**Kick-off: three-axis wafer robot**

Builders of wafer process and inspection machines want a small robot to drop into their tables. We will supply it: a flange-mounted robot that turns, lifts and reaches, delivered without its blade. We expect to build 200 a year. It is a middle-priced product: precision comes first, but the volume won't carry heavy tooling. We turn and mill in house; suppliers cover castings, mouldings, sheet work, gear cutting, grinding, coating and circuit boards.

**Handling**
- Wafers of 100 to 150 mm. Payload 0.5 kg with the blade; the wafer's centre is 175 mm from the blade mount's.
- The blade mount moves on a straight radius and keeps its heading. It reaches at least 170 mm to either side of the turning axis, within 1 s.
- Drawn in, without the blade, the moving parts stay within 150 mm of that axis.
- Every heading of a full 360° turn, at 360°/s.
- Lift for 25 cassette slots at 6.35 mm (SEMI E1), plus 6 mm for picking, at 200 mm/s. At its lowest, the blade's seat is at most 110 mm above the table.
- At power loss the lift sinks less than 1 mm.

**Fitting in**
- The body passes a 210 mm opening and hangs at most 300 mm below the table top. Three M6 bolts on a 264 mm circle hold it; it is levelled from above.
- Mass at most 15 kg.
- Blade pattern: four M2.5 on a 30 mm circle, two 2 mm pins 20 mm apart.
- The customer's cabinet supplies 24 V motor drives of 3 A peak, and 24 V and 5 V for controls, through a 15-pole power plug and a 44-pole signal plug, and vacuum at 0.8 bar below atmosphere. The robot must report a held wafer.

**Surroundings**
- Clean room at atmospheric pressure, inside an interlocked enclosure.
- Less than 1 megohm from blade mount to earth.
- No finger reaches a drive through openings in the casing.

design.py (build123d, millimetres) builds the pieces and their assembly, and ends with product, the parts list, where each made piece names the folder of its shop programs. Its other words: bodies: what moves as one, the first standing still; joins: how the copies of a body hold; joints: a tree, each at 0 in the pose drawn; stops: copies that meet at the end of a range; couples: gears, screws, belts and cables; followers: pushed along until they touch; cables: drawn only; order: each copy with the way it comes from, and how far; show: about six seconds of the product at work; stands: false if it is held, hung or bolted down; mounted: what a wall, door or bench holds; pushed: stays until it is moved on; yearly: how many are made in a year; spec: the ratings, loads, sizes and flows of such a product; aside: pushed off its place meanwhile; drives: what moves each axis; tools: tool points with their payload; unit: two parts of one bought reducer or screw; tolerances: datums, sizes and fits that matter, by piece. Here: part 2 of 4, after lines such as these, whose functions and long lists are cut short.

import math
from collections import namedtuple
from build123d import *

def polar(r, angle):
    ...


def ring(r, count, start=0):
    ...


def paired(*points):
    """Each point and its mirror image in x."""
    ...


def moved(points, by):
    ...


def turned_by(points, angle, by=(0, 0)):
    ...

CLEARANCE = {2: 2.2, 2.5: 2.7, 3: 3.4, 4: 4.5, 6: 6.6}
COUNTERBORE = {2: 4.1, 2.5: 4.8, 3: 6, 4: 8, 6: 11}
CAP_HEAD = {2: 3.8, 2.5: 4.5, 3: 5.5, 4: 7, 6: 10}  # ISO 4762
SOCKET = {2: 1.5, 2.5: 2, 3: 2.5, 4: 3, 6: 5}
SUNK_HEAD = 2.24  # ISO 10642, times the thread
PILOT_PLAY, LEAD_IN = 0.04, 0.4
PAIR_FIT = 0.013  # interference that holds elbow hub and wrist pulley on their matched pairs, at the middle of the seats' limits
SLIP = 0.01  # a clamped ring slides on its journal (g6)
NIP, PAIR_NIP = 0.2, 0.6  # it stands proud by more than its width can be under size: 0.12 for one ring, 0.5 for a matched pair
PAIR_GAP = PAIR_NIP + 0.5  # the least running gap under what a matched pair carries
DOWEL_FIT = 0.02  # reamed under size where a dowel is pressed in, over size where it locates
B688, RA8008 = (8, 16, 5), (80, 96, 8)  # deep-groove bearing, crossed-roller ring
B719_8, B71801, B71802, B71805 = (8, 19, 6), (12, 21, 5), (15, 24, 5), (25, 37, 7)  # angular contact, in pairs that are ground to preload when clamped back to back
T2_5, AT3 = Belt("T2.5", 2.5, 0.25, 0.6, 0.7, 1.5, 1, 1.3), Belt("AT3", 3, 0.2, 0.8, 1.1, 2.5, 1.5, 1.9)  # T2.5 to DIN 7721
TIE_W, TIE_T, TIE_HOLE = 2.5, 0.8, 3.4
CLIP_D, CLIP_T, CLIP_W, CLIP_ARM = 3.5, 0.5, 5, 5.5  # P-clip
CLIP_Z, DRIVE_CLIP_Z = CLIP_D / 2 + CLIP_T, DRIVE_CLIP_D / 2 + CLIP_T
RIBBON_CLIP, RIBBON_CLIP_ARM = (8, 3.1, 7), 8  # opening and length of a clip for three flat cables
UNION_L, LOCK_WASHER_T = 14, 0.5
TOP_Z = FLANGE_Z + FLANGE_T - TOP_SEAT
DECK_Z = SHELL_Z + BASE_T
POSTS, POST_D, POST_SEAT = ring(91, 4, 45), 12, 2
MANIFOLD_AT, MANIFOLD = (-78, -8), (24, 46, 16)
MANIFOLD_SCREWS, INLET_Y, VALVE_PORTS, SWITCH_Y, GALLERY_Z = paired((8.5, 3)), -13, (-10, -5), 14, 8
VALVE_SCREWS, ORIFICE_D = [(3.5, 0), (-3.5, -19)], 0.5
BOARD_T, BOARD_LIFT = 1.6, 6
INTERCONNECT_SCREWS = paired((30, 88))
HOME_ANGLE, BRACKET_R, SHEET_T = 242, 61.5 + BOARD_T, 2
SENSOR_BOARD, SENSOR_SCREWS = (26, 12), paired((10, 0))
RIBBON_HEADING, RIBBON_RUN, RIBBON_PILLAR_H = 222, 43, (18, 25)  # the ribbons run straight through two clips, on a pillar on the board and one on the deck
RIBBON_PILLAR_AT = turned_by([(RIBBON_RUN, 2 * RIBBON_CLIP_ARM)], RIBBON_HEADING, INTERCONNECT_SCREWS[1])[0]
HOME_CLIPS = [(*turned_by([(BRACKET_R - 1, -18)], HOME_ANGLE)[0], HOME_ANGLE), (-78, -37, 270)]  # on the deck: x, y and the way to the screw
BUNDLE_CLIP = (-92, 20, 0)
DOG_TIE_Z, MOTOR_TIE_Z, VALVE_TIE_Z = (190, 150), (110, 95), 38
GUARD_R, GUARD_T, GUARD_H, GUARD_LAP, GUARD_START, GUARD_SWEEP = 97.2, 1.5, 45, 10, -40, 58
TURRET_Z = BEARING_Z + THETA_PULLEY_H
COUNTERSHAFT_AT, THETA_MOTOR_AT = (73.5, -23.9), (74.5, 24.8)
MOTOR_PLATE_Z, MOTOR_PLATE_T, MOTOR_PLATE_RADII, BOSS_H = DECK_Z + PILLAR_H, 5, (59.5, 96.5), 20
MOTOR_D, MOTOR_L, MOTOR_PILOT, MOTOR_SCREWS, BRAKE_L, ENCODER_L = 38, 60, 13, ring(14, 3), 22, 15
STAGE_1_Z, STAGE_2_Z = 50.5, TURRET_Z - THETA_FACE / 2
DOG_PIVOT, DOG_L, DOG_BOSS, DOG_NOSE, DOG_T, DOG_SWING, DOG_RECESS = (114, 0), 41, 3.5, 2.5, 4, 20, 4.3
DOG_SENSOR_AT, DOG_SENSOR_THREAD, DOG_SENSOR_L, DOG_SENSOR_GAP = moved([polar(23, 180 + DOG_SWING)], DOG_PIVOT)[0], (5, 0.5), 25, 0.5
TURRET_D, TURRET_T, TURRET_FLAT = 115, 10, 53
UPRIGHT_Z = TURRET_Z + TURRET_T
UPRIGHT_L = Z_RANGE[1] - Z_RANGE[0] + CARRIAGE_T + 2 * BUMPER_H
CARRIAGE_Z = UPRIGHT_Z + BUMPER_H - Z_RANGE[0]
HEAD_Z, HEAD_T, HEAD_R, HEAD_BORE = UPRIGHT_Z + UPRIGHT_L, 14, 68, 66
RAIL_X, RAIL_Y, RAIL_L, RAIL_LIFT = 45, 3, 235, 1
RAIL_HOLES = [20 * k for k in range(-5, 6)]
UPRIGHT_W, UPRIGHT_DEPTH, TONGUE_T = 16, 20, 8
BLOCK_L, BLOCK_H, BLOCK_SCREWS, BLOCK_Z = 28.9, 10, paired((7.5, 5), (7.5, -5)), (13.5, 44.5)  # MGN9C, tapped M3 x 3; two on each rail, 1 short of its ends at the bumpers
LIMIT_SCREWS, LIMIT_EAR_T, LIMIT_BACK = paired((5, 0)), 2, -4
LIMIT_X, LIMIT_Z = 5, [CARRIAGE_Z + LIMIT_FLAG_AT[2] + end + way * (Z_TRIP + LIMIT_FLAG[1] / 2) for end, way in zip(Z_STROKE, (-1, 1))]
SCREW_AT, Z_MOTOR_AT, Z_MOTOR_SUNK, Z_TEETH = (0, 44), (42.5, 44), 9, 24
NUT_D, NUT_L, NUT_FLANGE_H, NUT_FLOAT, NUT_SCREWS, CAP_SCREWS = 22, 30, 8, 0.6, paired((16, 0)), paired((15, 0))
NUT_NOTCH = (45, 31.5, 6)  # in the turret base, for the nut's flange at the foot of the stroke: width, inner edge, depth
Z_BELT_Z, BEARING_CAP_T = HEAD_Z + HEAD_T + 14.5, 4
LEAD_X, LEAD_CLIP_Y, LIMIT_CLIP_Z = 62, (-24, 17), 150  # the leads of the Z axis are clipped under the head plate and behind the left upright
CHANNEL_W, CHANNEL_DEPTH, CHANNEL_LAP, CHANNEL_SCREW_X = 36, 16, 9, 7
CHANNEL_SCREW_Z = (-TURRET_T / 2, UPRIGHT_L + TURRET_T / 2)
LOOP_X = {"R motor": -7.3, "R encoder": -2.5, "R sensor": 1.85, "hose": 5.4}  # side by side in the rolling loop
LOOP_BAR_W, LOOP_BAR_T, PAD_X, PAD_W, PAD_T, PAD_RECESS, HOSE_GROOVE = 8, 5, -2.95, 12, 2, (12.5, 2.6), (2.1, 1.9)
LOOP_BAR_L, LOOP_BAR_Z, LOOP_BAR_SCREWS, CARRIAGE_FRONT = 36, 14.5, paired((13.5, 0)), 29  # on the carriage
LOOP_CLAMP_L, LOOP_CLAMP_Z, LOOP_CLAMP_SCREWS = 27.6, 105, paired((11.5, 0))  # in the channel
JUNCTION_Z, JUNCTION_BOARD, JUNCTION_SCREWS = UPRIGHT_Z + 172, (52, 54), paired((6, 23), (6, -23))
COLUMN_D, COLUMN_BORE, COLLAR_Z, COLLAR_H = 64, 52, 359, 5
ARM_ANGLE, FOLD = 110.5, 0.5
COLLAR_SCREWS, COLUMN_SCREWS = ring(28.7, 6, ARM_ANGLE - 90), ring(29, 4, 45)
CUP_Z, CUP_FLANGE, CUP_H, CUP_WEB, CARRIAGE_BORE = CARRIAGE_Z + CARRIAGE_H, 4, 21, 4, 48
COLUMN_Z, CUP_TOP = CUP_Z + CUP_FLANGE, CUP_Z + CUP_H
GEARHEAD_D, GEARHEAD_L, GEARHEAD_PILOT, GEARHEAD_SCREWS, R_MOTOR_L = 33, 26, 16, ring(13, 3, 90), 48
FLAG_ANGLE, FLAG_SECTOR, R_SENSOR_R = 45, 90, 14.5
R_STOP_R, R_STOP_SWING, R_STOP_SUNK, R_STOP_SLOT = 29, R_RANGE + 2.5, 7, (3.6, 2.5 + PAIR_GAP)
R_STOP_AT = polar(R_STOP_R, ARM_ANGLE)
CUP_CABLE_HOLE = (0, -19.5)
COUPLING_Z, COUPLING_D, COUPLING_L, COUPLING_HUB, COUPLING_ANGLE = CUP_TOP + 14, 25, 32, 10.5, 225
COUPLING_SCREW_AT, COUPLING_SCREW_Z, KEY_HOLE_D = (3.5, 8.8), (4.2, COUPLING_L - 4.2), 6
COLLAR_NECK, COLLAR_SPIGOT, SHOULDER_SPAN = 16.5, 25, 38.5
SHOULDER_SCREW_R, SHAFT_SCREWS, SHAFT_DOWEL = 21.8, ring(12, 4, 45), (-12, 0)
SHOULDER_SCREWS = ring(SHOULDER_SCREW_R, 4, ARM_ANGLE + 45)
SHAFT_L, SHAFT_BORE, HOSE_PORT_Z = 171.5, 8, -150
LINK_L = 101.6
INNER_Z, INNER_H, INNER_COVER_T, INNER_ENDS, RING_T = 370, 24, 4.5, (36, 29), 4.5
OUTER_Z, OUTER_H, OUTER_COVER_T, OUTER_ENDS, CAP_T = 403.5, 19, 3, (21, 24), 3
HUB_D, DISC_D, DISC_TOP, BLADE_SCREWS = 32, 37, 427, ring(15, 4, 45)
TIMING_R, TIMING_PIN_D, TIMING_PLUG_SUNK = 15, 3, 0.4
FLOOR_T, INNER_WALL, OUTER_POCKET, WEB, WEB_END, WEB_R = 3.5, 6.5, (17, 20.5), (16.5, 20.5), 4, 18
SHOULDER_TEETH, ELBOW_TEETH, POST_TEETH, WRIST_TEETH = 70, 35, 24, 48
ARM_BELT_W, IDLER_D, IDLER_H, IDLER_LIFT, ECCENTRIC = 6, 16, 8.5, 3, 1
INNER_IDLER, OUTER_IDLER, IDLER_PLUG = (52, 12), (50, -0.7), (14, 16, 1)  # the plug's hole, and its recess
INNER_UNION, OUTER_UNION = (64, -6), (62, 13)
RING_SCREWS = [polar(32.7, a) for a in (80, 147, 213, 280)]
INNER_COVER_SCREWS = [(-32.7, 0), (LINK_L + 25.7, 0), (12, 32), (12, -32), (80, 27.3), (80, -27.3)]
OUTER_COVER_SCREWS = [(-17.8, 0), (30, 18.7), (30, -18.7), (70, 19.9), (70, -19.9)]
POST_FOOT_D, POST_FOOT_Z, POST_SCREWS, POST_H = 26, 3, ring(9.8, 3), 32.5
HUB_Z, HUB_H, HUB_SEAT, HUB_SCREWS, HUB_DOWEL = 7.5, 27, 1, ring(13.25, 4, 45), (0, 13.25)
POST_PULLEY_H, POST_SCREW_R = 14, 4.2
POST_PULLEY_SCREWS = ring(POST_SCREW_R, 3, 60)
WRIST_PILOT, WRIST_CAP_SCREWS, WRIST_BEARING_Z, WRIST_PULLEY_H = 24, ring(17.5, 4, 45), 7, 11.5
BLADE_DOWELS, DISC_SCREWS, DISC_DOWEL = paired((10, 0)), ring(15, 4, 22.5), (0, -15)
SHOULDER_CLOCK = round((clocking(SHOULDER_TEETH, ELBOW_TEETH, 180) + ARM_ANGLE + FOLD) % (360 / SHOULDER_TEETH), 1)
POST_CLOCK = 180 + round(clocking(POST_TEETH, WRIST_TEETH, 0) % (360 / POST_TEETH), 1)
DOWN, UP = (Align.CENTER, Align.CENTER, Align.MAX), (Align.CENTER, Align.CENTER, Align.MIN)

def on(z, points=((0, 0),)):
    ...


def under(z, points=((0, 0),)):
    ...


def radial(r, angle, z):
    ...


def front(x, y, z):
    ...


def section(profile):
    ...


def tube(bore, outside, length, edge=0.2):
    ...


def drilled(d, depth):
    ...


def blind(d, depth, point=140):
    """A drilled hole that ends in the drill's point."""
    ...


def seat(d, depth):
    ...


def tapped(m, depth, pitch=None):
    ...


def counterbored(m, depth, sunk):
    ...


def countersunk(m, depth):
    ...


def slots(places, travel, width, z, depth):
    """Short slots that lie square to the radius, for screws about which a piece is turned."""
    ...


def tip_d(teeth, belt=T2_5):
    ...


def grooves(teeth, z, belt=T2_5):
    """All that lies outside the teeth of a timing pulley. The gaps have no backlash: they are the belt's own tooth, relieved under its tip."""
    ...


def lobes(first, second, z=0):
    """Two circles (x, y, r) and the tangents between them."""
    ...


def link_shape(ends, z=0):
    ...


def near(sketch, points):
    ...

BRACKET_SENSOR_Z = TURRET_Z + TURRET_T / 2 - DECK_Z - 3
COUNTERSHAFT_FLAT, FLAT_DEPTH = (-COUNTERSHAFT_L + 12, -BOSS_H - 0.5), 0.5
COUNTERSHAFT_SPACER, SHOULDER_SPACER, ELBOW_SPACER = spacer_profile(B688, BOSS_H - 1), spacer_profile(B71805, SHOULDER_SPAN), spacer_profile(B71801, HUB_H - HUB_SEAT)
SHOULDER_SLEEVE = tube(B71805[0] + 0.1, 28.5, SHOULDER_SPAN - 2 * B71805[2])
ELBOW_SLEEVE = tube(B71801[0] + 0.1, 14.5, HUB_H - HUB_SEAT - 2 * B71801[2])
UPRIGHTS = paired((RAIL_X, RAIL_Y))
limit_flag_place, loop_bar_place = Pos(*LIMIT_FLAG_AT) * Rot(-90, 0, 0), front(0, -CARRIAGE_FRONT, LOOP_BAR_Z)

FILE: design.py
def padded_bar(length):
    """Lies on z = 0, with the pad's recess and the hose's groove in that face."""
    with BuildSketch(mode=Mode.PRIVATE) as sketch:
        RectangleRounded(length, LOOP_BAR_W, 1)
    extrude(sketch.sketch, amount=LOOP_BAR_T)
    for x, (width, depth) in ((PAD_X, PAD_RECESS), (LOOP_X["hose"], HOSE_GROOVE)):
        with Locations((x, 0)):
            Box(width, LOOP_BAR_W, depth, align=UP, mode=Mode.SUBTRACT)


def make_loop_bar():
    """Clamps the moving end of the rolling loop to the carriage."""
    with BuildPart() as part:
        padded_bar(LOOP_BAR_L)
        with Locations(*on(LOOP_BAR_T, LOOP_BAR_SCREWS)):
            countersunk(3, LOOP_BAR_T)
    return part.part


def make_loop_clamp():
    """Clamps the fixed end of the rolling loop inside the channel; its screws go in from outside."""
    with BuildPart() as part:
        padded_bar(LOOP_CLAMP_L)
        with Locations(*on(LOOP_BAR_T, LOOP_CLAMP_SCREWS)):
            drilled(2.5, LOOP_BAR_T)
    return part.part


def make_loop_pad():
    with BuildPart() as part:
        with BuildSketch():
            RectangleRounded(PAD_W, LOOP_BAR_W, 0.5)
        extrude(amount=PAD_T)
    return part.part


# ---- Column and R drive
CUP_PROFILE = [(44, -3, 0.3), (CARRIAGE_BORE - PILOT_PLAY, -3, LEAD_IN), (CARRIAGE_BORE - PILOT_PLAY, 0), (COLUMN_D, 0, 0.3), (COLUMN_D, CUP_FLANGE, 0.3),
               (COLUMN_BORE - PILOT_PLAY, CUP_FLANGE), (COLUMN_BORE - PILOT_PLAY, CUP_H, 0.6), (GEARHEAD_PILOT, CUP_H), (GEARHEAD_PILOT, CUP_H - CUP_WEB, LEAD_IN), (44, CUP_H - CUP_WEB)]
r_sensor_place = Rot(0, 0, FLAG_ANGLE + 90) * Pos(0, -R_SENSOR_R)


def make_reducer_cup():
    with BuildPart() as part:
        revolve(section(CUP_PROFILE))
        with Locations(*on(CUP_FLANGE, COLUMN_SCREWS)):
            drilled(CLEARANCE[3], CUP_FLANGE)
        with Locations(*on(CUP_H, GEARHEAD_SCREWS)):
            countersunk(3, CUP_WEB)
        with Locations(*[r_sensor_place * hole for hole in on(CUP_H, SENSOR_SCREWS)]):
            drilled(2, CUP_WEB)
        with BuildSketch(Plane.XY.offset(CUP_H)):
            with Locations(CUP_CABLE_HOLE):
                SlotOverall(9, 4.2)
        extrude(amount=-CUP_WEB, mode=Mode.SUBTRACT)
    return part.part


FLAG_H, FLAG_T, FLAG_SCREW_Z = 9, 5.5, 3


def make_r_flag():
    """Passes 1.2 over the sensor. Its edge is home, and its sector tells on which side the arm stands."""
    with BuildPart() as part:
        Cylinder(8, FLAG_H, align=UP)
        with BuildSketch(Plane.XY.offset(FLAG_H)) as sketch:
            Circle(14)
            Polygon((0, 0), polar(40, 90 - FLAG_SECTOR / 2), polar(40, 90 + FLAG_SECTOR / 2), align=None, mode=Mode.INTERSECT)
            Circle(8)
            fillet(near(sketch, paired(polar(8, 90 - FLAG_SECTOR / 2))), 3.2)
        extrude(amount=-FLAG_T)
        with Locations(*on(FLAG_H)):
            drilled(8, FLAG_H)
        with Locations(radial(8, 270, FLAG_SCREW_Z)):
            drilled(3, 5)
    return part.part


COLUMN_L = COLLAR_Z - COLUMN_Z
COLUMN_PROFILE = tube(COLUMN_BORE, COLUMN_D, COLUMN_L, 0.3)
KEY_ANGLE = COUPLING_ANGLE + math.degrees(math.asin(4 * COUPLING_SCREW_AT[1] / (COLUMN_D + COLUMN_BORE)))  # where the coupling's screws point with the arm folded
KEY_HOLES = [radial(COLUMN_D / 2, KEY_ANGLE, COUPLING_Z + z - COLUMN_Z) for z in COUPLING_SCREW_Z]


def make_column():
    with BuildPart() as part:
        revolve(section(COLUMN_PROFILE))
        with Locations(*on(COLUMN_L, COLLAR_SCREWS)):
            tapped(2.5, 6.5)
        with Locations(*on(COLUMN_L, [R_STOP_AT])):
            blind(3 - DOWEL_FIT, R_STOP_SUNK + 1)
        with Locations(*under(0, COLUMN_SCREWS)):
            tapped(3, 8)
        with Locations(*KEY_HOLES):  # for the coupling's key; plugged flush, since they rise out of the body near the top of the stroke
            drilled(KEY_HOLE_D, 8)
    return part.part


SHOULDER_BEARING_Z = 2 - COLLAR_SPIGOT
COLLAR_PROFILE = [(33.5, -COLLAR_SPIGOT, 0.3), (COLUMN_BORE - PILOT_PLAY, -COLLAR_SPIGOT, 0.6), (COLUMN_BORE - PILOT_PLAY, 0), (COLUMN_D, 0, 0.2), (COLUMN_D, COLLAR_H, 0.3), (50, COLLAR_H),
                  (50, COLLAR_NECK, 0.3), (B71805[1], COLLAR_NECK, LEAD_IN), (B71805[1], SHOULDER_BEARING_Z), (33.5, SHOULDER_BEARING_Z)]


def make_collar():
    with BuildPart() as part:
        revolve(section(COLLAR_PROFILE))
        with Locations(*on(COLLAR_H, COLLAR_SCREWS)):
            counterbored(2.5, COLLAR_H, 2.7)
        with Locations(*on(COLLAR_H, [R_STOP_AT])):
            drilled(3 + DOWEL_FIT, COLLAR_H)
        with Locations(*on(COLLAR_NECK, SHOULDER_SCREWS)):
            tapped(3, 7)
    return part.part


def make_shoulder_spacer():
    with BuildPart() as part:
        revolve(section(SHOULDER_SPACER))
    return part.part


def make_shoulder_sleeve():
    with BuildPart() as part:
        revolve(section(SHOULDER_SLEEVE))
    return part.part


SHOULDER_FACE, SHOULDER_NOSE = 9.5, SHOULDER_BEARING_Z + SHOULDER_SPAN - COLLAR_NECK - PAIR_NIP
SHOULDER_SCREW_SUNK, SHOULDER_TRIM = 3.2, 2
SHOULDER_PULLEY_PROFILE = [(33.5, SHOULDER_NOSE, 0.2), (B71805[1] - PILOT_PLAY, SHOULDER_NOSE, 0.3), (B71805[1] - PILOT_PLAY, 0), (tip_d(SHOULDER_TEETH), 0),
                           (tip_d(SHOULDER_TEETH), SHOULDER_FACE), (33.5, SHOULDER_FACE, 0.3)]


def make_shoulder_pulley():
    """Stands still on the collar, and clamps the shoulder's outer rings. Its slots give half a tooth each way, to make the wrist's path radial."""
    with BuildPart() as part:
        revolve(section(SHOULDER_PULLEY_PROFILE))
        extrude(grooves(SHOULDER_TEETH, 0), amount=SHOULDER_FACE, dir=(0, 0, 1), mode=Mode.SUBTRACT)
        for width, depth in ((CLEARANCE[3], SHOULDER_FACE), (COUNTERBORE[3], SHOULDER_SCREW_SUNK)):
            slots(turned_by(SHOULDER_SCREWS, -SHOULDER_CLOCK), SHOULDER_TRIM, width, SHOULDER_FACE, depth)
    return part.part


SHAFT_Z = INNER_Z + WEB[0]
SHAFT_SHOULDER = COLLAR_Z + SHOULDER_BEARING_Z + SHOULDER_SPAN - SHAFT_Z
SHAFT_NUT_Z, SHAFT_NUT_H, SHAFT_FLANGE_T, SHAFT_THREAD = SHAFT_SHOULDER - SHOULDER_SPAN, 9, 5.5, (24, 1)
SHAFT_PROFILE = [(SHAFT_BORE, -SHAFT_L, 0.5), (12, -SHAFT_L, LEAD_IN), (12, 13 - SHAFT_L), (20, 13 - SHAFT_L, 0.5), (20, SHAFT_NUT_Z - 10), (SHAFT_THREAD[0], SHAFT_NUT_Z - 10, 0.8),
                 (SHAFT_THREAD[0], SHAFT_NUT_Z + 2.5), (B71805[0] - SLIP, SHAFT_NUT_Z + 3), (B71805[0] - SLIP, SHAFT_SHOULDER), (28.5, SHAFT_SHOULDER), (28.5, -SHAFT_FLANGE_T), (32, -SHAFT_FLANGE_T, 0.3),
                 (32, 0, 0.3), (14 - PILOT_PLAY, 0), (14 - PILOT_PLAY, 2, LEAD_IN), (SHAFT_BORE, 2, 0.5)]
SHAFT_FRONT = 270 - ARM_ANGLE


def make_r_shaft():
    with BuildPart() as part:
        revolve(section(SHAFT_PROFILE))
        with Locations(*on(0, SHAFT_SCREWS)):
            tapped(3, 6)
        with Locations(*on(0, [SHAFT_DOWEL])):
            blind(3 - DOWEL_FIT, 5.5)
        with Locations(radial(10, SHAFT_FRONT, HOSE_PORT_Z)):
            drilled(6, 9)
    return part.part


SHAFT_NUT_PROFILE = [(SHAFT_THREAD[0], -SHAFT_NUT_H, 0.3), (36, -SHAFT_NUT_H, 0.5), (36, -3, 0.5), (28.5, -3), (28.5, 0, 0.2), (SHAFT_THREAD[0], 0, 0.3)]
nut_lock_place = radial(18, 90, -6)


def make_shaft_nut():
    with BuildPart() as part:
        revolve(section(SHAFT_NUT_PROFILE))
        with Locations(*under(-SHAFT_NUT_H, ring(15.2, 2))):  # for a pin spanner
            blind(2.5, 3.5)
        with Locations(nut_lock_place):
            drilled(3, 7)
    return part.part


# ---- Inner link
INNER_POCKET = tuple(r - INNER_WALL for r in INNER_ENDS)
WEB_HOLES, WEB_HOLE_D = [p for p in turned_by(SHOULDER_SCREWS, -ARM_ANGLE) if p[0] < WEB_END], 6.5


def make_inner_link():
    """The web over the shoulder pulley sits on the R shaft; the belt runs out under it. The pulley's screws go in through the web and beside it."""
    with BuildPart() as part:
        extrude(link_shape(INNER_ENDS), amount=INNER_H, dir=(0, 0, 1))
        extrude(link_shape(INNER_POCKET, WEB[1]), amount=INNER_H, dir=(0, 0, 1), mode=Mode.SUBTRACT)
        with BuildSketch(Plane.XY.offset(FLOOR_T)) as sketch:
            add(link_shape(INNER_POCKET))
            with Locations((WEB_END, 0)):
                Rectangle(2 * LINK_L, LINK_L, align=(Align.MIN, Align.CENTER), mode=Mode.INTERSECT)
            Circle(WEB_R, mode=Mode.SUBTRACT)
            fillet(sketch.vertices().group_by(Axis.X)[0], 4.2)
        extrude(amount=INNER_H, mode=Mode.SUBTRACT)
        with Locations(*under(0)):
            seat(2 * INNER_POCKET[0], WEB[0])
        with Locations(*under(WEB[0])):
            seat(14, WEB[1] - WEB[0])
        with Locations(*on(WEB[1], SHAFT_SCREWS)):
            countersunk(3, WEB[1] - WEB[0])
        with Locations(*on(WEB[1], [SHAFT_DOWEL])):
            drilled(3 + DOWEL_FIT, WEB[1] - WEB[0])
        with Locations(*on(WEB[1], WEB_HOLES)):
            drilled(WEB_HOLE_D, WEB[1] - WEB[0])
        with Locations(*on(FLOOR_T, moved([INNER_UNION], (0, -CLIP_ARM)))):
            drilled(2, FLOOR_T)
        with Locations(*on(FLOOR_T, [(LINK_L, 0)])):
            drilled(POST_FOOT_D, FLOOR_T - POST_FOOT_Z)
        with Locations(*under(0, moved(POST_SCREWS, (LINK_L, 0)))):
            countersunk(3, FLOOR_T)
        with Locations(*on(FLOOR_T, moved([INNER_IDLER], (ECCENTRIC, 0)))):
            drilled(2.5, FLOOR_T)
        with Locations(*on(INNER_H, INNER_COVER_SCREWS), *under(0, RING_SCREWS)):
            tapped(2.5, 6.5)
    return part.part


def make_inner_cover():
    with BuildPart() as part:
        extrude(link_shape(INNER_ENDS), amount=INNER_COVER_T, dir=(0, 0, 1))
        with Locations(*on(INNER_COVER_T, [(LINK_L, 0)])):
            drilled(HUB_D + 1, INNER_COVER_T)
        with Locations(*on(INNER_COVER_T, INNER_COVER_SCREWS)):
            countersunk(2.5, INNER_COVER_T)
        with Locations(*on(INNER_COVER_T, [INNER_IDLER])):  # with the elbow swung, the belt is tensioned through this hole
            drilled(IDLER_PLUG[0], INNER_COVER_T)
            drilled(*IDLER_PLUG[1:])
    return part.part


RING_PROFILE = [(56.2, -RING_T, 0.3), (2 * INNER_ENDS[0], -RING_T, 0.3), (2 * INNER_ENDS[0], 0, 0.3), (2 * INNER_POCKET[0] - PILOT_PLAY, 0), (2 * INNER_POCKET[0] - PILOT_PLAY, 1.5, 0.3), (56.2, 1.5)]


def make_shoulder_ring():
    with BuildPart() as part:
        revolve(section(RING_PROFILE))
        with Locations(*under(-RING_T, RING_SCREWS)):
            countersunk(2.5, RING_T)
        with BuildSketch(Plane.XY.offset(-RING_T)):  # the ends of this slot meet the stop pin
            SlotArc(Edge.make_circle(R_STOP_R, start_angle=-R_STOP_SWING, end_angle=R_STOP_SWING), R_STOP_SLOT[0])
        extrude(amount=R_STOP_SLOT[1], dir=(0, 0, 1), mode=Mode.SUBTRACT)
    return part.part


# ---- Elbow
POST_SHOULDER, HOSE_WAY_H = HUB_Z - POST_FOOT_Z, 2.6
FOOT_T = POST_SHOULDER - PAIR_GAP
ELBOW_POST_PROFILE = [(9.5, 0), (POST_FOOT_D - PILOT_PLAY, 0, 0.3), (POST_FOOT_D - PILOT_PLAY, FOOT_T), (14.5, FOOT_T), (14.5, POST_SHOULDER), (B71801[0] - SLIP, POST_SHOULDER),
                      (B71801[0] - SLIP, POST_H, 0.3), (4, POST_H), (4, 5), (9.5, 5)]


def make_elbow_post():
    with BuildPart() as part:
        revolve(section(ELBOW_POST_PROFILE))
        Box(POST_FOOT_D, 3.2, HOSE_WAY_H, align=(Align.MAX, Align.CENTER, Align.MIN), mode=Mode.SUBTRACT)  # way for the hose
        with Locations(*under(0, POST_SCREWS)):
            drilled(3, FOOT_T)
        with Locations(*on(POST_H, turned_by(POST_PULLEY_SCREWS, POST_CLOCK))):
            tapped(2, 6)
    return part.part


ELBOW_FACE = 8
HUB_PROFILE = [(B71801[1] - PAIR_FIT, 0, 0.3), (tip_d(ELBOW_TEETH), 0), (tip_d(ELBOW_TEETH), ELBOW_FACE), (23.6, ELBOW_FACE), (23.6, HUB_H - 9.5), (HUB_D - PILOT_PLAY, HUB_H - 9.5, 0.3),
               (HUB_D - PILOT_PLAY, HUB_H, 0.3), (18.2, HUB_H), (18.2, HUB_H - HUB_SEAT), (B71801[1] - PAIR_FIT, HUB_H - HUB_SEAT)]


def make_elbow_hub():
    """The small pulley of the first belt, which carries the outer link. The neck lets the hob run out."""
    with BuildPart() as part:
        revolve(section(HUB_PROFILE))
        extrude(grooves(ELBOW_TEETH, 0), amount=ELBOW_FACE, dir=(0, 0, 1), mode=Mode.SUBTRACT)
        with Locations(*on(HUB_H, HUB_SCREWS)):
            tapped(2.5, 6.5)
        with Locations(*on(HUB_H, [HUB_DOWEL])):
            blind(2.5 - DOWEL_FIT, 4.7)
    return part.part


def make_elbow_spacer():
    with BuildPart() as part:
        revolve(section(ELBOW_SPACER))
    return part.part


def make_elbow_sleeve():
    with BuildPart() as part:
        revolve(section(ELBOW_SLEEVE))
    return part.part


POST_FACE, HOSE_BUSH_D, POST_SCREW_SUNK, POST_SLOT, POST_TRIM = 8, 3.6, 2.1, 2.6, 0.8
POST_PULLEY_PROFILE = [(B71801[0] + PILOT_PLAY, 0, 0.2), (14.6, 0), (14.6, POST_PULLEY_H - POST_FACE), (tip_d(POST_TEETH), POST_PULLEY_H - POST_FACE), (tip_d(POST_TEETH), POST_PULLEY_H),
                       (HOSE_BUSH_D, POST_PULLEY_H), (HOSE_BUSH_D, 3), (B71801[0] + PILOT_PLAY, 3)]


def make_post_pulley():
    """Fixed on the elbow post, where it clamps the inner rings. Its slots give half a tooth each way, to point the blade along its path."""
    with BuildPart() as part:
        revolve(section(POST_PULLEY_PROFILE))
        extrude(grooves(POST_TEETH, POST_PULLEY_H - POST_FACE), amount=POST_FACE, dir=(0, 0, 1), mode=Mode.SUBTRACT)
        for width, depth in ((POST_SLOT, POST_PULLEY_H - 3), (COUNTERBORE[2], POST_SCREW_SUNK)):
            slots(POST_PULLEY_SCREWS, POST_TRIM, width, POST_PULLEY_H, depth)
    return part.part


IDLER_TOP = IDLER_LIFT + IDLER_H
BUSH_TOP = IDLER_TOP + 1.5
BUSH_PROFILE = [(0, NIP), (6 - SLIP, NIP, 0.3), (6 - SLIP, IDLER_TOP), (9.5, IDLER_TOP), (9.5, BUSH_TOP), (0, BUSH_TOP)]


def make_idler_bush():
    """Turned by its hexagon about the eccentric hole, it tensions the belt; the screw then clamps it."""
    with BuildPart() as part:
        revolve(section(BUSH_PROFILE))
        with BuildSketch():
            RegularPolygon(4, 6, major_radius=False)
        extrude(amount=BUSH_TOP, mode=Mode.INTERSECT)
        with Locations(*on(BUSH_TOP, [(ECCENTRIC, 0)])):
            drilled(CLEARANCE[2.5], BUSH_TOP)
    return part.part


# ---- Outer link and wrist
def make_outer_link():
    with BuildPart() as part:
        extrude(link_shape(OUTER_ENDS), amount=OUTER_H, dir=(0, 0, 1))
        with BuildSketch(Plane.XY.offset(FLOOR_T)) as sketch:
            add(link_shape(OUTER_POCKET))
            with Locations(*OUTER_COVER_SCREWS):
                Circle(2.6, mode=Mode.SUBTRACT)
            fillet(sketch.vertices().filter_by(lambda v: any(math.dist((v.X, v.Y), p) < 2.61 for p in OUTER_COVER_SCREWS)), 3.2)
        extrude(amount=OUTER_H, mode=Mode.SUBTRACT)
        with Locations(*under(0)):
            seat(HUB_D, HUB_SEAT)
            drilled(16, FLOOR_T)
        with Locations(*on(FLOOR_T, HUB_SCREWS)):
            countersunk(2.5, FLOOR_T)
        with Locations(*on(FLOOR_T, [HUB_DOWEL])):
            drilled(2.5 + DOWEL_FIT, FLOOR_T)
        with Locations(*under(0, [(LINK_L, 0)])):
            seat(WRIST_PILOT, FLOOR_T)
        with Locations(*on(FLOOR_T, moved(WRIST_CAP_SCREWS, (LINK_L, 0)) + moved([OUTER_IDLER], (ECCENTRIC, 0)))):
            drilled(2.5, FLOOR_T)
        with Locations(*on(FLOOR_T, [(LINK_L, TIMING_R)])):
            drilled(TIMING_PIN_D + DOWEL_FIT, FLOOR_T)
        with Locations(*on(FLOOR_T, moved([OUTER_UNION], (0, -CLIP_ARM)))):
            drilled(2, FLOOR_T)
        with Locations(*on(OUTER_H, OUTER_COVER_SCREWS)):
            tapped(2, 6)
    return part.part


def make_outer_cover():
    with BuildPart() as part:
        extrude(link_shape(OUTER_ENDS), amount=OUTER_COVER_T, dir=(0, 0, 1))
        with Locations(*on(OUTER_COVER_T, [(LINK_L, 0)])):
            drilled(DISC_D + 1.2, OUTER_COVER_T)
        with Locations(*on(OUTER_COVER_T, OUTER_COVER_SCREWS)):
            countersunk(2, OUTER_COVER_T)
    return part.part


WRIST_TOP, RETAINER_THREAD, RETAINER_L, WRIST_PORT_Z = WRIST_BEARING_Z + 2 * B71802[2], (10, 0.75), 8, FLOOR_T + 1.7
WRIST_PORT_D, wrist_port = 2.8, radial(17.5 / 2, 180, WRIST_PORT_Z)
WRIST_CAP_PROFILE = [(0, -CAP_T), (2 * OUTER_ENDS[1], -CAP_T, 0.3), (2 * OUTER_ENDS[1], 0, 0.2), (WRIST_PILOT - PILOT_PLAY, 0), (WRIST_PILOT - PILOT_PLAY, FLOOR_T, LEAD_IN), (17.5, FLOOR_T),
                     (17.5, WRIST_BEARING_Z), (B71802[0] - SLIP, WRIST_BEARING_Z), (B71802[0] - SLIP, WRIST_TOP - PAIR_NIP, 0.3), (0, WRIST_TOP - PAIR_NIP)]


def make_wrist_cap():
    """Closes the wrist from below and carries its hollow post. The plugged hole lies under the timing pin's, to push a tight pin back."""
    with BuildPart() as part:
        revolve(section(WRIST_CAP_PROFILE))
        with Locations(*on(WRIST_TOP - PAIR_NIP)):
            drilled(RETAINER_THREAD[0], RETAINER_L + 1.5)
            blind(RETAINER_THREAD[0] - RETAINER_THREAD[1], WRIST_TOP - FLOOR_T)
        with Locations(wrist_port):
            drilled(WRIST_PORT_D, 6)
        with Locations(*under(-CAP_T, WRIST_CAP_SCREWS)):
            countersunk(2.5, CAP_T)
        with Locations(*under(-CAP_T, [(0, TIMING_R)])):
            drilled(2.5, CAP_T)
            drilled(5, TIMING_PLUG_SUNK)
    return part.part


RETAINER_PROFILE = [(4, -RETAINER_L), (RETAINER_THREAD[0], -RETAINER_L, 0.5), (RETAINER_THREAD[0], -1.5), (9, -1.5), (9, 0), (17.5, 0), (17.5, 2, 0.3), (4, 2)]


def make_wrist_retainer():
    with BuildPart() as part:
        revolve(section(RETAINER_PROFILE))
        with Locations(*on(2, ring(6.8, 2))):  # for a pin spanner
            drilled(1.6, 2)
    return part.part


WRIST_PULLEY_PROFILE = [(B71802[1] - PAIR_FIT, 0, LEAD_IN), (tip_d(WRIST_TEETH), 0), (tip_d(WRIST_TEETH), WRIST_PULLEY_H), (21.5, WRIST_PULLEY_H, 0.2), (21.5, 2 * B71802[2]),
                        (B71802[1] - PAIR_FIT, 2 * B71802[2])]

def make_wrist_pulley():
    with BuildPart() as part:
        revolve(section(WRIST_PULLEY_PROFILE))
        extrude(grooves(WRIST_TEETH, 0), amount=WRIST_PULLEY_H, dir=(0, 0, 1), mode=Mode.SUBTRACT)
        with Locations(*on(WRIST_PULLEY_H, DISC_SCREWS)):
            tapped(2, 6)
        with Locations(*on(WRIST_PULLEY_H, [DISC_DOWEL])):
            blind(2.5 - DOWEL_FIT, 4.5)
        with Locations(*on(WRIST_PULLEY_H, BLADE_SCREWS)):  # room for the blade screws' tips
            blind(CLEARANCE[2.5], 4)
        with Locations(*on(WRIST_PULLEY_H, [(0, TIMING_R)])):
            drilled(TIMING_PIN_D + DOWEL_FIT, WRIST_PULLEY_H)
    return part.part


DISC_Z = OUTER_Z + WRIST_BEARING_Z + WRIST_PULLEY_H
DISC_T = DISC_TOP - DISC_Z
DISC_PROFILE = [(18.5, -1), (21.5 - PILOT_PLAY, -1, 0.3), (21.5 - PILOT_PLAY, 0), (DISC_D, 0, 0.2), (DISC_D, DISC_T, 0.3), (2.5, DISC_T), (2.5, 1), (18.5, 1)]


def make_wrist_disc():
    """Dowelled and screwed to the pulley, so that a blade comes off without it. With the arm folded, a pin from above through disc, pulley and link times the belts."""
    with BuildPart() as part:
        revolve(section(DISC_PROFILE))
        with Locations(*on(DISC_T, BLADE_SCREWS)):
            drilled(2.5, DISC_T)
        with Locations(*on(DISC_T, DISC_SCREWS)):
            countersunk(2, DISC_T)
        with Locations(*on(DISC_T, [DISC_DOWEL])):
            drilled(2.5 + DOWEL_FIT, DISC_T)
        with Locations(*on(DISC_T, [(0, TIMING_R)])):
            drilled(TIMING_PIN_D + DOWEL_FIT, DISC_T)
        with Locations(*on(DISC_T, BLADE_DOWELS)):  # locate the blade
            blind(2, 3)
    return part.part


# ---- Circuit boards. Sockets: kind, x, y, angle
INTERCONNECT_SOCKETS = {"turret power": ("XH7", 21, 79.8, 0), "turret Z signal": ("PH12", -4, 79.8, 0), "turret R signal": ("PH12", -4, 87.5, 0), "theta encoder": ("PH9", 41.5, 62.8, 0),
                        "theta motor": ("XH2", 36.3, 79.8, 0), "valve": ("PH2", -46, 79.8, 0), "vacuum switch": ("PH3", -37, 79.8, 0), "theta sensor": ("PH4", -49.8, 71, 90), "dog sensor": ("PH3", 45.5, 79.8, 0)}
JUNCTION_SOCKETS = {"power in": ("XH7", -13, -6.5, 0), "Z signal in": ("PH12", 11.5, 1, 0), "R signal in": ("PH12", 11.5, -6.5, 0),
                    "R motor": ("XH3", -19.5, -14.5, 0), "R encoder": ("PH9", -3, -14.5, 0), "R sensor": ("PH4", 13.2, -14.5, 0),
                    "lower limit": ("PH3", -19, 7, 0), "upper limit": ("PH3", -19, 15, 0), "Z motor": ("XH2", 5, 15, 0), "Z brake": ("PH2", 19, 15, 0), "Z encoder": ("PH9", 14, 8, 0)}
SENSOR_SOCKET = (0, -2.6)
PLUGS = {"XH2": (7.4, 5.8, 9.8), "XH3": (9.9, 5.8, 9.8), "XH7": (19.9, 5.8, 9.8), "PH2": (5.9, 4.5, 8), "PH3": (7.9, 4.5, 8), "PH4": (9.9, 4.5, 8), "PH9": (19.9, 4.5, 8), "PH12": (25.9, 4.5, 8),
         "SH3": (5, 4.3, 2.9)}
INTERCONNECT_EDGES = (53, 59, 97)  # half width, straight edge, radius


def make_interconnect_board():
    half, edge, radius = INTERCONNECT_EDGES
    with BuildPart() as part:
        with BuildSketch():
            Circle(radius)
            with Locations((0, edge)):
                Rectangle(2 * half, radius, align=(Align.CENTER, Align.MIN), mode=Mode.INTERSECT)
            with Locations(*INTERCONNECT_SCREWS):
                Circle(1.6, mode=Mode.SUBTRACT)
        extrude(amount=BOARD_T)
    return part.part


def make_junction_board():
    with BuildPart() as part:
        with BuildSketch():
            Rectangle(*JUNCTION_BOARD)
            with Locations(*JUNCTION_SCREWS):
                Circle(1.6, mode=Mode.SUBTRACT)
        extrude(amount=BOARD_T)
    return part.part


def make_sensor_board():
    with BuildPart() as part:
        with BuildSketch():
            Rectangle(*SENSOR_BOARD)
            with Locations(*SENSOR_SCREWS):
                Circle(1.1, mode=Mode.SUBTRACT)
        extrude(amount=BOARD_T)
    return part.part


# ---- Bought parts
def make_turned(profile):
    with BuildPart() as part:
        revolve(section(profile))
    return part.part


def make_screw(m, length, head):
    """head: cap (ISO 4762), button (ISO 7380), sunk (ISO 10642) or set (ISO 4026)."""
    cap = CAP_HEAD.get(m, m)
    top, key, shape = {"cap": (m, SOCKET[m], [(m, 0), (cap, 0), (cap, m, m / 10)]),
                       "button": (0.55 * m, 0.66 * m, [(m, 0), (1.9 * m, 0), (1.9 * m, 0.08 * m), (1.5 * m, 0.36 * m), (0.9 * m, 0.55 * m)]),
                       "sunk": (0, 0.64 * m, [(m, -(SUNK_HEAD - 1) * m / 2), (SUNK_HEAD * m, 0)]),
                       "set": (0, m / 2, [(m, 0)])}[head]
    with BuildPart() as part:
        revolve(section([(0, -length), (m, -length, m / 10), *shape, (0, top)]))
        with BuildSketch(Plane.XY.offset(top)):
            RegularPolygon(key / 2, 6, major_radius=False)
        extrude(amount=-0.45 * m, mode=Mode.SUBTRACT)
    return part.part


def make_dowel(d, length):
    return make_turned([(0, 0), (d, 0, d / 10), (d, length, d / 10), (0, length)])


def make_hex(af, height, stud=None, bore=None):
    """A nut, spacer or fitting: a hexagon on z = 0, with a stud (d, length) below and a bore (d, depth) from above."""
    with BuildPart() as part:
        with BuildSketch():
            RegularPolygon(af / 2, 6, major_radius=False)
        extrude(amount=height)
        if stud:
            Cylinder(stud[0] / 2, stud[1], align=DOWN)
        with Locations(*on(height)):
            drilled(*bore)
    return part.part


def make_inner_ring(bearing):
    bore, outside, width = bearing
    return make_turned(tube(bore, bore + 0.32 * (outside - bore), width))


def make_outer_ring(bearing):
    """With the balls and shields."""
    bore, outside, width = bearing
    shield, face = bore + 0.32 * (outside - bore) + 0.1, outside - 0.32 * (outside - bore)
    return make_turned([(face, 0), (outside, 0, 0.2), (outside, width, 0.2), (face, width), (face, width - 0.3), (shield, width - 0.3), (shield, 0.3), (face, 0.3)])


def make_motor(d, length, pilot=None):
    with BuildPart() as part:
        nose = [(6.1, 2), (pilot, 2, 0.3), (pilot, 0)] if pilot else [(6.1, 0)]
        revolve(section([*nose, (d, 0, 0.4), (d, -length, 0.4), (6.1, -length), (6.1, 8 - length), (d - 10, 8 - length), (d - 10, -8), (6.1, -8)]))
        if pilot:
            with Locations(*on(0, MOTOR_SCREWS)):
                drilled(3, 6)
    return part.part


def make_rotor(d, length, shaft):
    with BuildPart() as part:
        revolve(section([(0, shaft), (6, shaft, 0.4), (6, -9), (d - 11, -9), (d - 11, 9 - length), (6, 9 - length), (6, -length - 8), (0, -length - 8)]))
        with Locations((3 - FLAT_DEPTH, 0, 3)):
            Box(2, 6, shaft, align=(Align.MIN, Align.CENTER, Align.MIN), mode=Mode.SUBTRACT)
    return part.part


def make_rear_unit(d, length):
    """An encoder or brake on the back of a motor."""
    return make_turned([(0, -length), (d, -length, 1), (d, 0), (6.2, 0), (6.2, -9), (0, -9)])


def make_terminal_on(body, x, z):
    """A motor or encoder with the terminal block of its lead on the -y side."""
    with BuildPart() as part:
        add(body)
        with Locations((x, -17.5, z)):
            Box(3, 8, 7, align=DOWN)
    return part.part


def make_gearhead():
    with BuildPart() as part:
        revolve(section([(8.1, 2), (GEARHEAD_PILOT - PILOT_PLAY, 2, 0.3), (GEARHEAD_PILOT - PILOT_PLAY, 0), (GEARHEAD_D, 0, 0.4), (GEARHEAD_D, -GEARHEAD_L), (22.2, -GEARHEAD_L), (22.2, -8), (8.1, -8)]))
        with Locations(*on(0, GEARHEAD_SCREWS)):
            drilled(3, 6)
    return part.part


def make_flexspline():
    with BuildPart() as part:
        revolve(section([(0, 27), (8, 27, 0.4), (8, -8.1), (22, -8.1), (22, 1 - GEARHEAD_L), (20.5, 1 - GEARHEAD_L), (20.5, -11), (0, -11)]))
        with Locations((0, FLAT_DEPTH - 4, 5)):
            Box(8, 2, FLAG_H, align=(Align.CENTER, Align.MAX, Align.MIN), mode=Mode.SUBTRACT)
    return part.part


def make_r_rotor():
    """The armature, with the wave generator on its shaft."""
    return make_turned([(0, 7), (20.3, 7), (20.3, 1), (6, 1), (6, -9), (21, -9), (21, 9 - R_MOTOR_L), (6, 9 - R_MOTOR_L), (6, -R_MOTOR_L - 8), (0, -R_MOTOR_L - 8)])


CLAMP_SCREWS = [Pos(*COUPLING_SCREW_AT, z) * Rot(0, 90, 0) for z in COUPLING_SCREW_Z]


def make_coupling():
    """Each hub is slit along the shaft and half way across, and a screw draws it shut."""
    folds = [(d, COUPLING_HUB + 1.1 * k) for k, d in enumerate([18, 24] * 5 + [18])]
    ring_h, slit = 2 * COUPLING_SCREW_Z[0], 0.8
    with BuildPart() as part:
        revolve(section([(8, 0, 0.3), (COUPLING_D, 0, 0.4), (COUPLING_D, COUPLING_HUB), *folds, (COUPLING_D, COUPLING_L - COUPLING_HUB), (COUPLING_D, COUPLING_L, 0.4),
                         (12, COUPLING_L, 0.3), (12, COUPLING_HUB), (8, COUPLING_HUB)]))
        with Locations(*[(0, 0, z) for z in COUPLING_SCREW_Z]):
            Box(slit, COUPLING_D, ring_h, align=(Align.CENTER, Align.MIN, Align.CENTER), mode=Mode.SUBTRACT)
        with Locations((0, 0, ring_h + slit / 2), (0, 0, COUPLING_L - ring_h - slit / 2)):
            Box(COUPLING_D + 1, COUPLING_D, slit, align=(Align.CENTER, Align.MIN, Align.CENTER), mode=Mode.SUBTRACT)
        with Locations(*CLAMP_SCREWS):
            Cylinder(2.9, COUPLING_D, align=UP, mode=Mode.SUBTRACT)
            drilled(CLEARANCE[3], COUPLING_SCREW_AT[0])
            drilled(3, COUPLING_D)
    return part.part


def make_limit_sensor():
    """A fork with a beam across its slot. It stands on z = 0, and the flag passes along x."""
    with BuildPart() as part:
        with BuildSketch():
            RectangleRounded(15, 5.5, 1)
        extrude(amount=LIMIT_EAR_T)
        with Locations((0, LIMIT_BACK)):
            Box(5.6, 11, 13, align=(Align.CENTER, Align.MIN, Align.MIN))
        with Locations((0, LIMIT_BACK + 3, 6.5)):
            Box(6, 11, 5, align=(Align.CENTER, Align.MIN, Align.CENTER), mode=Mode.SUBTRACT)
        with Locations(*on(LIMIT_EAR_T, LIMIT_SCREWS)):
            drilled(CLEARANCE[2], LIMIT_EAR_T)
    return part.part


def make_stock_pulley(teeth, face, bore, hub_d, flanged=True, nose=0, belt=T2_5):
    """A catalogue pulley: teeth about z = 0, and above them a hub with an M3 set screw."""
    tip, half = tip_d(teeth, belt), face / 2
    rim = [(tip + 3, -half - 1), (tip + 3, -half), (tip, -half), (tip, half), (tip + 3, half), (tip + 3, half + 1)] if flanged else [(tip, -half), (tip, half)]
    top = half + HUB_L
    with BuildPart() as part:
        hub = [(hub_d, rim[-1][1]), (hub_d, top)] + ([(10.5, top), (10.5, top + nose)] if nose else [])
        revolve(section([(bore, rim[0][1]), *rim, *hub, (bore, top + nose)]))
        extrude(grooves(teeth, -half, belt._replace(gap=belt.tooth + 0.1)), amount=face, dir=(0, 0, 1), mode=Mode.SUBTRACT)
        with Locations(radial(hub_d / 2, 0, top - HUB_SCREW)):
            drilled(3, hub_d / 2 - 1)
    return part.part


HUB_L, HUB_SCREW = 5.5, 2.2


def make_belt(wheels, width, belt=T2_5):
    """Round wheels (x, y, radius), anticlockwise; an idler on the belt's back has a negative radius."""
    pairs = list(zip(wheels, wheels[1:] + wheels[:1]))
    ways = [math.degrees(math.atan2(b[1] - a[1], b[0] - a[0]) - math.asin((b[2] - a[2]) / math.dist(a[:2], b[:2]))) for a, b in pairs]
    at = lambda wheel, way, out: Vector(wheel[:2]) + Vector(polar(wheel[2] + out, way - 90))
    with BuildPart() as part:
        with BuildSketch():
            for out, mode in ((belt.back, Mode.ADD), (0, Mode.SUBTRACT)):
                with BuildLine():
                    for k, (a, b) in enumerate(pairs):
                        wrap = (ways[k] - ways[k - 1]) % 360 - (360 if a[2] < 0 else 0)
                        ThreePointArc(*[at(a, ways[k - 1] + wrap * f, out) for f in (0, 0.5, 1)])
                        Line(at(a, ways[k], out), at(b, ways[k], out))
                make_face(mode=mode)
            teeth = []  # drawn on the free spans only
            for (a, b), way in zip(pairs, ways):
                start, free = at(a, way, 0), (at(b, way, 0) - at(a, way, 0)).length
                teeth += [Pos(start) * Rot(0, 0, way) * Pos(10 + belt.pitch * k, 0) for k in range(int((free - 20) / belt.pitch) + 1)]
            with Locations(*teeth):
                Polygon((-belt.root / 2, 0), (belt.root / 2, 0), (belt.tip / 2, belt.tooth), (-belt.tip / 2, belt.tooth), align=None)
        extrude(amount=width / 2, both=True)
    return part.part


def wheel(at, teeth, belt=T2_5):
    return (*at, tip_d(teeth, belt) / 2)


def idler(at):
    return (*at, -IDLER_D / 2 - T2_5.back)


def make_idler_roller():
    flange = IDLER_D + 3
    return make_turned([(9.1, 0.3), (flange, 0.3), (flange, 1), (IDLER_D, 1), (IDLER_D, IDLER_H - 1), (flange, IDLER_H - 1), (flange, IDLER_H - 0.3), (9.1, IDLER_H - 0.3)])


def make_idler_plug():
    hole, recess, depth = IDLER_PLUG
    return make_turned([(0, 0), (recess - 0.2, 0), (recess - 0.2, -depth), (hole + 0.04, -depth), (hole + 0.04, -INNER_COVER_T, 0.4), (hole - 2, -INNER_COVER_T), (hole - 2, -depth), (0, -depth)])


def make_hose_bush():
    """Its flange is caught between the elbow post and the post pulley."""
    return make_turned([(3, 0), (5.6, 0), (5.6, 0.4), (HOSE_BUSH_D - 0.05, 0.4), (HOSE_BUSH_D - 0.05, 12), (3, 12, 0.15)])


def make_tie(across, deep):
    """Drawn tight round a sheet, whose back lies on y = 0, and the leads in front of it."""
    with BuildPart() as part:
        with BuildSketch():
            with Locations((0, deep / 2)):
                RectangleRounded(across + 2 * TIE_T, deep + 2 * TIE_T, 0.7 + TIE_T)
                RectangleRounded(across, deep, 0.7, mode=Mode.SUBTRACT)
        extrude(amount=TIE_W / 2, both=True)
        Box(4, 3.5, 4.5, align=(Align.CENTER, Align.MAX, Align.CENTER))
    return part.part


def make_post_tie(bundle, reach, head=0):
    """Drawn tight round a post on the origin, and a bundle of leads on its -y side."""
    with BuildPart() as part:
        for out, mode in ((TIE_T, Mode.ADD), (0, Mode.SUBTRACT)):
            extrude(lobes((0, 0, POST_D / 2 + out), (0, -reach, bundle / 2 + out)), amount=TIE_W / 2, both=True, mode=mode)
        with Locations(Rot(0, 0, head) * Pos(0, POST_D / 2 + 0.2)):
            Box(4, 3.5, 4.5, align=(Align.CENTER, Align.MIN, Align.CENTER))
    return part.part


def make_clip(d=CLIP_D, arm=CLIP_ARM):
    """Stands on z = 0. What it holds runs along y, and its screw is on the +x side."""
    with BuildPart() as part:
        with BuildSketch(Plane.XZ):
            Rectangle(arm + CLIP_W / 2, 2 * CLIP_T, align=(Align.MIN, Align.MIN))
            with Locations((0, d / 2 + CLIP_T)):
                Circle(d / 2 + CLIP_T)
                Circle(d / 2, mode=Mode.SUBTRACT)
        extrude(amount=CLIP_W / 2, both=True)
        with Locations(*on(2 * CLIP_T, [(arm, 0)])):
            drilled(CLEARANCE[2], 2 * CLIP_T)
    return part.part


def make_ribbon_clip():
    """Lies as a P-clip does."""
    wide, high, length = RIBBON_CLIP
    with BuildPart() as part:
        with BuildSketch(Plane.XZ):
            Rectangle(RIBBON_CLIP_ARM + length / 2, 2 * TIE_T, align=(Align.MIN, Align.MIN))
            with Locations((0, high / 2 + TIE_T)):
                RectangleRounded(wide + 2 * TIE_T, high + 2 * TIE_T, 0.3 + TIE_T)
                RectangleRounded(wide, high, 0.3, mode=Mode.SUBTRACT)
        extrude(amount=length / 2, both=True)
        with Locations(*on(2 * TIE_T, [(RIBBON_CLIP_ARM, 0)])):
            drilled(CLEARANCE[3], 2 * TIE_T)
    return part.part


def make_union():
    """A barb at each end."""
    half = [(1, UNION_L / 2), (1.3, UNION_L / 2), (1.7, UNION_L / 2 - 2), (1.4, UNION_L / 2 - 2), (1.4, 3), (CLIP_D, 3)]
    return make_turned([(d, -z) for d, z in half] + half[::-1])


def make_orifice():
    with BuildPart() as part:
        add(make_screw(3, 3, "set"))
        drilled(ORIFICE_D, 3)
    return part.part


def make_rail():
    """MGN9: lies along y, its foot on z = 0."""
    with BuildPart() as part:
        Box(9, RAIL_L, 6.5, align=UP)
        with Locations((4.5, 0, 4.6), (-4.5, 0, 4.6)):
            Box(1.6, RAIL_L, 1.4, mode=Mode.SUBTRACT)
        with Locations(*on(6.5, [(0, y) for y in RAIL_HOLES])):
            counterbored(3, 6.5, 3.5)
    return part.part


def make_guide_block():
    with BuildPart() as part:
        with Locations((0, 0, BLOCK_H)):
            Box(20, BLOCK_L, BLOCK_H - 2, align=DOWN)
        Box(9.06, BLOCK_L + 1, 6.6, align=UP, mode=Mode.SUBTRACT)
        with Locations((4.5, 0, 4.6), (-4.5, 0, 4.6)):
            Box(1.54, BLOCK_L, 1.34)
        with Locations(*on(BLOCK_H, BLOCK_SCREWS)):
            drilled(3, 3)
    return part.part


# The screw hangs from its pair of bearings. Its foot is free, so that only the rails guide the carriage.
SCREW_TOP = UPRIGHT_L + HEAD_T + PAIR_NIP
BALL_SCREW_PROFILE = [(0, 0.5 - NUT_NOTCH[2]), (12, 0.5 - NUT_NOTCH[2], 0.5), (12, SCREW_TOP - 2 * B719_8[2], 0.3), (B719_8[0], SCREW_TOP - 2 * B719_8[2]),
                      (B719_8[0], SCREW_TOP + 4.5, LEAD_IN), (6, SCREW_TOP + 4.5), (6, SCREW_TOP + 18.5, LEAD_IN), (0, SCREW_TOP + 18.5)]


def make_ball_screw():
    with BuildPart() as part:
        revolve(section(BALL_SCREW_PROFILE))
        with Locations((3 - FLAT_DEPTH, 0, SCREW_TOP + 5.5)):
            Box(2, 6, 20, align=(Align.MIN, Align.CENTER, Align.MIN), mode=Mode.SUBTRACT)
    return part.part


def make_ball_nut():
    with BuildPart() as part:
        with BuildSketch():
            Circle(21)
            Rectangle(50, NUT_D + 1, mode=Mode.INTERSECT)
        extrude(amount=-NUT_FLANGE_H)
        Cylinder(NUT_D / 2, NUT_L - NUT_FLANGE_H, align=UP)
        with Locations(*under(-NUT_FLANGE_H)):
            drilled(12.06, NUT_L)
        with Locations(*under(-NUT_FLANGE_H, NUT_SCREWS)):
            counterbored(4, NUT_FLANGE_H, 4.2)
    return part.part


def make_d_sub(plug):
    """Its flange lies on z = 0, its shell points down and its pins go up into the board."""
    _, span, length = plug
    with BuildPart() as part:
        with BuildSketch():
            RectangleRounded(span + 6, 12.5, 1)
        extrude(amount=1)
        Box(length - 1, 10, BOARD_LIFT, align=UP)
        with BuildSketch() as shell:
            Trapezoid(length, 8.3, 80)
            fillet(shell.vertices(), 2)
        extrude(amount=-6)
        with BuildSketch(Plane.XY.offset(-6)):
            offset(shell.sketch_local, -0.5)
        extrude(amount=5, mode=Mode.SUBTRACT)
        with Locations(*paired((span / 2, 0))):
            Cylinder(2.8, BOARD_LIFT, align=UP)
        with Locations(*under(0, paired((span / 2, 0)))):
            drilled(3, 5)
    return part.part


def make_plug(kind):
    """A keyed socket with its plug in it."""
    length, width, height = PLUGS[kind]
    with BuildPart() as part:
        Box(length, width, 0.75 * height, align=UP)
        Box(length - 1.2, width - 1.2, height, align=UP)
    return part.part


VALVE_H = 12


def make_valve():
    with BuildPart() as part:
        with Locations((0, -9.5, 0)):
            Box(11, 24, VALVE_H, align=UP)
            Box(11, 13, 30, align=UP)
        with Locations(*on(VALVE_H, VALVE_SCREWS)):
            drilled(CLEARANCE[2], VALVE_H)
        with Locations(*under(0, [(0, y) for y in VALVE_PORTS])):
            drilled(1.8, 6)
        with Locations(front(0, VALVE_PORTS[0], 4.5)):
            drilled(1.6, VALVE_PORTS[1] - VALVE_PORTS[0])
    return part.part


def make_vacuum_switch():
    with BuildPart() as part:
        Box(10, 10, 24, align=UP)
        Cylinder(2.5, 4, align=DOWN)
    return part.part


# ---- Where things stand
ORIGIN = Location()
shoulder = Rot(0, 0, ARM_ANGLE) * Pos(0, 0, INNER_Z)
elbow = shoulder * Pos(LINK_L, 0, 0)
outer = elbow * Pos(0, 0, OUTER_Z - INNER_Z) * Rot(0, 0, 180 + 2 * FOLD)
cap = outer * Pos(LINK_L, 0, 0)
wrist = cap * Rot(0, 0, -FOLD)
hub = outer * Pos(0, 0, INNER_Z + HUB_Z - OUTER_Z)
post_pulley = elbow * Pos(0, 0, HUB_Z + HUB_H - HUB_SEAT) * Rot(0, 0, POST_CLOCK)
bushes = [shoulder * Pos(*INNER_IDLER, FLOOR_T), outer * Pos(*OUTER_IDLER, FLOOR_T)]
turret = Pos(0, 0, TURRET_Z)
head = Pos(0, 0, HEAD_Z)
carriage = Pos(0, 0, CARRIAGE_Z)
collar = Pos(0, 0, COLLAR_Z)
shoulder_pulley = collar * Pos(0, 0, COLLAR_NECK + PAIR_NIP) * Rot(0, 0, SHOULDER_CLOCK)
shaft_nut = shoulder * Pos(0, 0, WEB[0] + SHAFT_NUT_Z)
channel = Pos(0, -TURRET_FLAT - SHEET_T, UPRIGHT_Z)
gearhead = Pos(0, 0, CUP_TOP - CUP_WEB)
r_motor = gearhead * Pos(0, 0, -GEARHEAD_L)
z_motor = head * Pos(*Z_MOTOR_AT, Z_MOTOR_SUNK)
theta_motor = Pos(*THETA_MOTOR_AT, MOTOR_PLATE_Z + MOTOR_PLATE_T) * Rot(180, 0, 0)
countershaft = Pos(*COUNTERSHAFT_AT, MOTOR_PLATE_Z)
manifold = Pos(*MANIFOLD_AT, DECK_Z)
bracket = Rot(0, 0, HOME_ANGLE) * Pos(BRACKET_R, 0, DECK_Z)
interconnect = Pos(0, 0, DECK_Z + BOARD_LIFT)
junction = front(0, -TURRET_FLAT - BOARD_LIFT, JUNCTION_Z)
rails = [front(*at, UPRIGHT_Z + RAIL_LIFT + RAIL_L / 2) for at in UPRIGHTS]
blocks = [front(*at, CARRIAGE_Z + z) for at in UPRIGHTS for z in BLOCK_Z]
sensors = [bracket * Plane((0, 0, BRACKET_SENSOR_Z), (0, -1, 0), (-1, 0, 0)).location, Pos(0, 0, CUP_TOP) * r_sensor_place]
limits = [Plane((LIMIT_X - RAIL_X, RAIL_Y + UPRIGHT_DEPTH, z), (0, 0, 1), (0, 1, 0)).location for z in LIMIT_Z]
coupling = Pos(0, 0, COUPLING_Z) * Rot(0, 0, COUPLING_ANGLE)
guard = Pos(0, 0, DECK_Z - GUARD_LAP) * Rot(0, 0, GUARD_START)
loop_clamp, loop_bar = channel * Pos(0, SHEET_T, LOOP_CLAMP_Z) * Rot(-90, 0, 0), carriage * loop_bar_place
pinion, big_wheel, motor_pulley = Pos(*COUNTERSHAFT_AT, STAGE_2_Z), Pos(*COUNTERSHAFT_AT, STAGE_1_Z), Pos(*THETA_MOTOR_AT, STAGE_1_Z) * Rot(0, 0, 180)
z_pulleys = [Pos(*at, Z_BELT_Z) * Rot(180, 0, 0) for at in (SCREW_AT, Z_MOTOR_AT)]
countershaft_bearings = [countershaft * Pos(0, 0, z) for z in (1, BOSS_H - B688[2])]
screw_bearings = [head * Pos(*SCREW_AT, HEAD_T + PAIR_NIP - k * B719_8[2]) for k in (2, 1)]
shoulder_bearings = [collar * Pos(0, 0, SHOULDER_BEARING_Z + z) for z in (0, SHOULDER_SPAN - B71805[2])]
elbow_bearings = [hub * Pos(0, 0, z) for z in (0, HUB_H - HUB_SEAT - B71801[2])]
wrist_bearings = [wrist * Pos(0, 0, WRIST_BEARING_Z + k * B71802[2]) for k in (0, 1)]
dog_sensor = Pos(*DOG_SENSOR_AT, TOP_Z - DOG_RECESS - DOG_SENSOR_GAP)
dog_ties, motor_ties = ([Pos(*POSTS[0], z) * Rot(0, 0, 45) for z in heights] for heights in (DOG_TIE_Z, MOTOR_TIE_Z))
valve_tie = Pos(*POSTS[1], VALVE_TIE_Z) * Rot(0, 0, 90)
bundle_clip, *home_clips = [Pos(x, y, DECK_Z) * Rot(0, 0, angle) for x, y, angle in (BUNDLE_CLIP, *HOME_CLIPS)]
ribbon_pillars = [interconnect * Pos(*INTERCONNECT_SCREWS[1], BOARD_T), Pos(*RIBBON_PILLAR_AT, DECK_Z)]
ribbon_clips = [pillar * Rot(0, 0, RIBBON_HEADING + side) * Pos(-RIBBON_CLIP_ARM, 0, high) for pillar, high, side in zip(ribbon_pillars, RIBBON_PILLAR_H, (-90, 90))]
channel_screws = [front(side * CHANNEL_SCREW_X, -TURRET_FLAT - SHEET_T, UPRIGHT_Z + z) for z in CHANNEL_SCREW_Z for side in (1, -1)]
drive_clips, limit_clips = ([Plane((side * LEAD_X, y, HEAD_Z), (-side, 0, 0), (0, 0, -1)).location for y in LEAD_CLIP_Y] for side in (1, -1))
lead_clips = [*limit_clips, Plane((-RAIL_X - CLIP_ARM, RAIL_Y + UPRIGHT_DEPTH, LIMIT_CLIP_Z), (1, 0, 0), (0, 1, 0)).location]
union_clips = [Plane((LOOP_X["hose"], -TURRET_FLAT, JUNCTION_Z), (-1, 0, 0), (0, 1, 0)).location,
               *[link * Pos(*at, FLOOR_T) * Rot(0, 0, -90) for link, at in ((shoulder, INNER_UNION), (outer, OUTER_UNION))]]
unions = [clip * Pos(0, 0, CLIP_Z) * Rot(-90, 0, 0) for clip in union_clips]
sockets = {name: (kind, board * Pos(x, y, BOARD_T) * Rot(0, 0, angle))
           for board, table in ((interconnect, INTERCONNECT_SOCKETS), (junction, JUNCTION_SOCKETS)) for name, (kind, x, y, angle) in table.items()}


def each(place, holes):
    return [place * hole for hole in holes]


def plugs(kind):
    shape = make_plug(kind)
    return [place * shape for its_kind, place in sockets.values() if its_kind == kind]
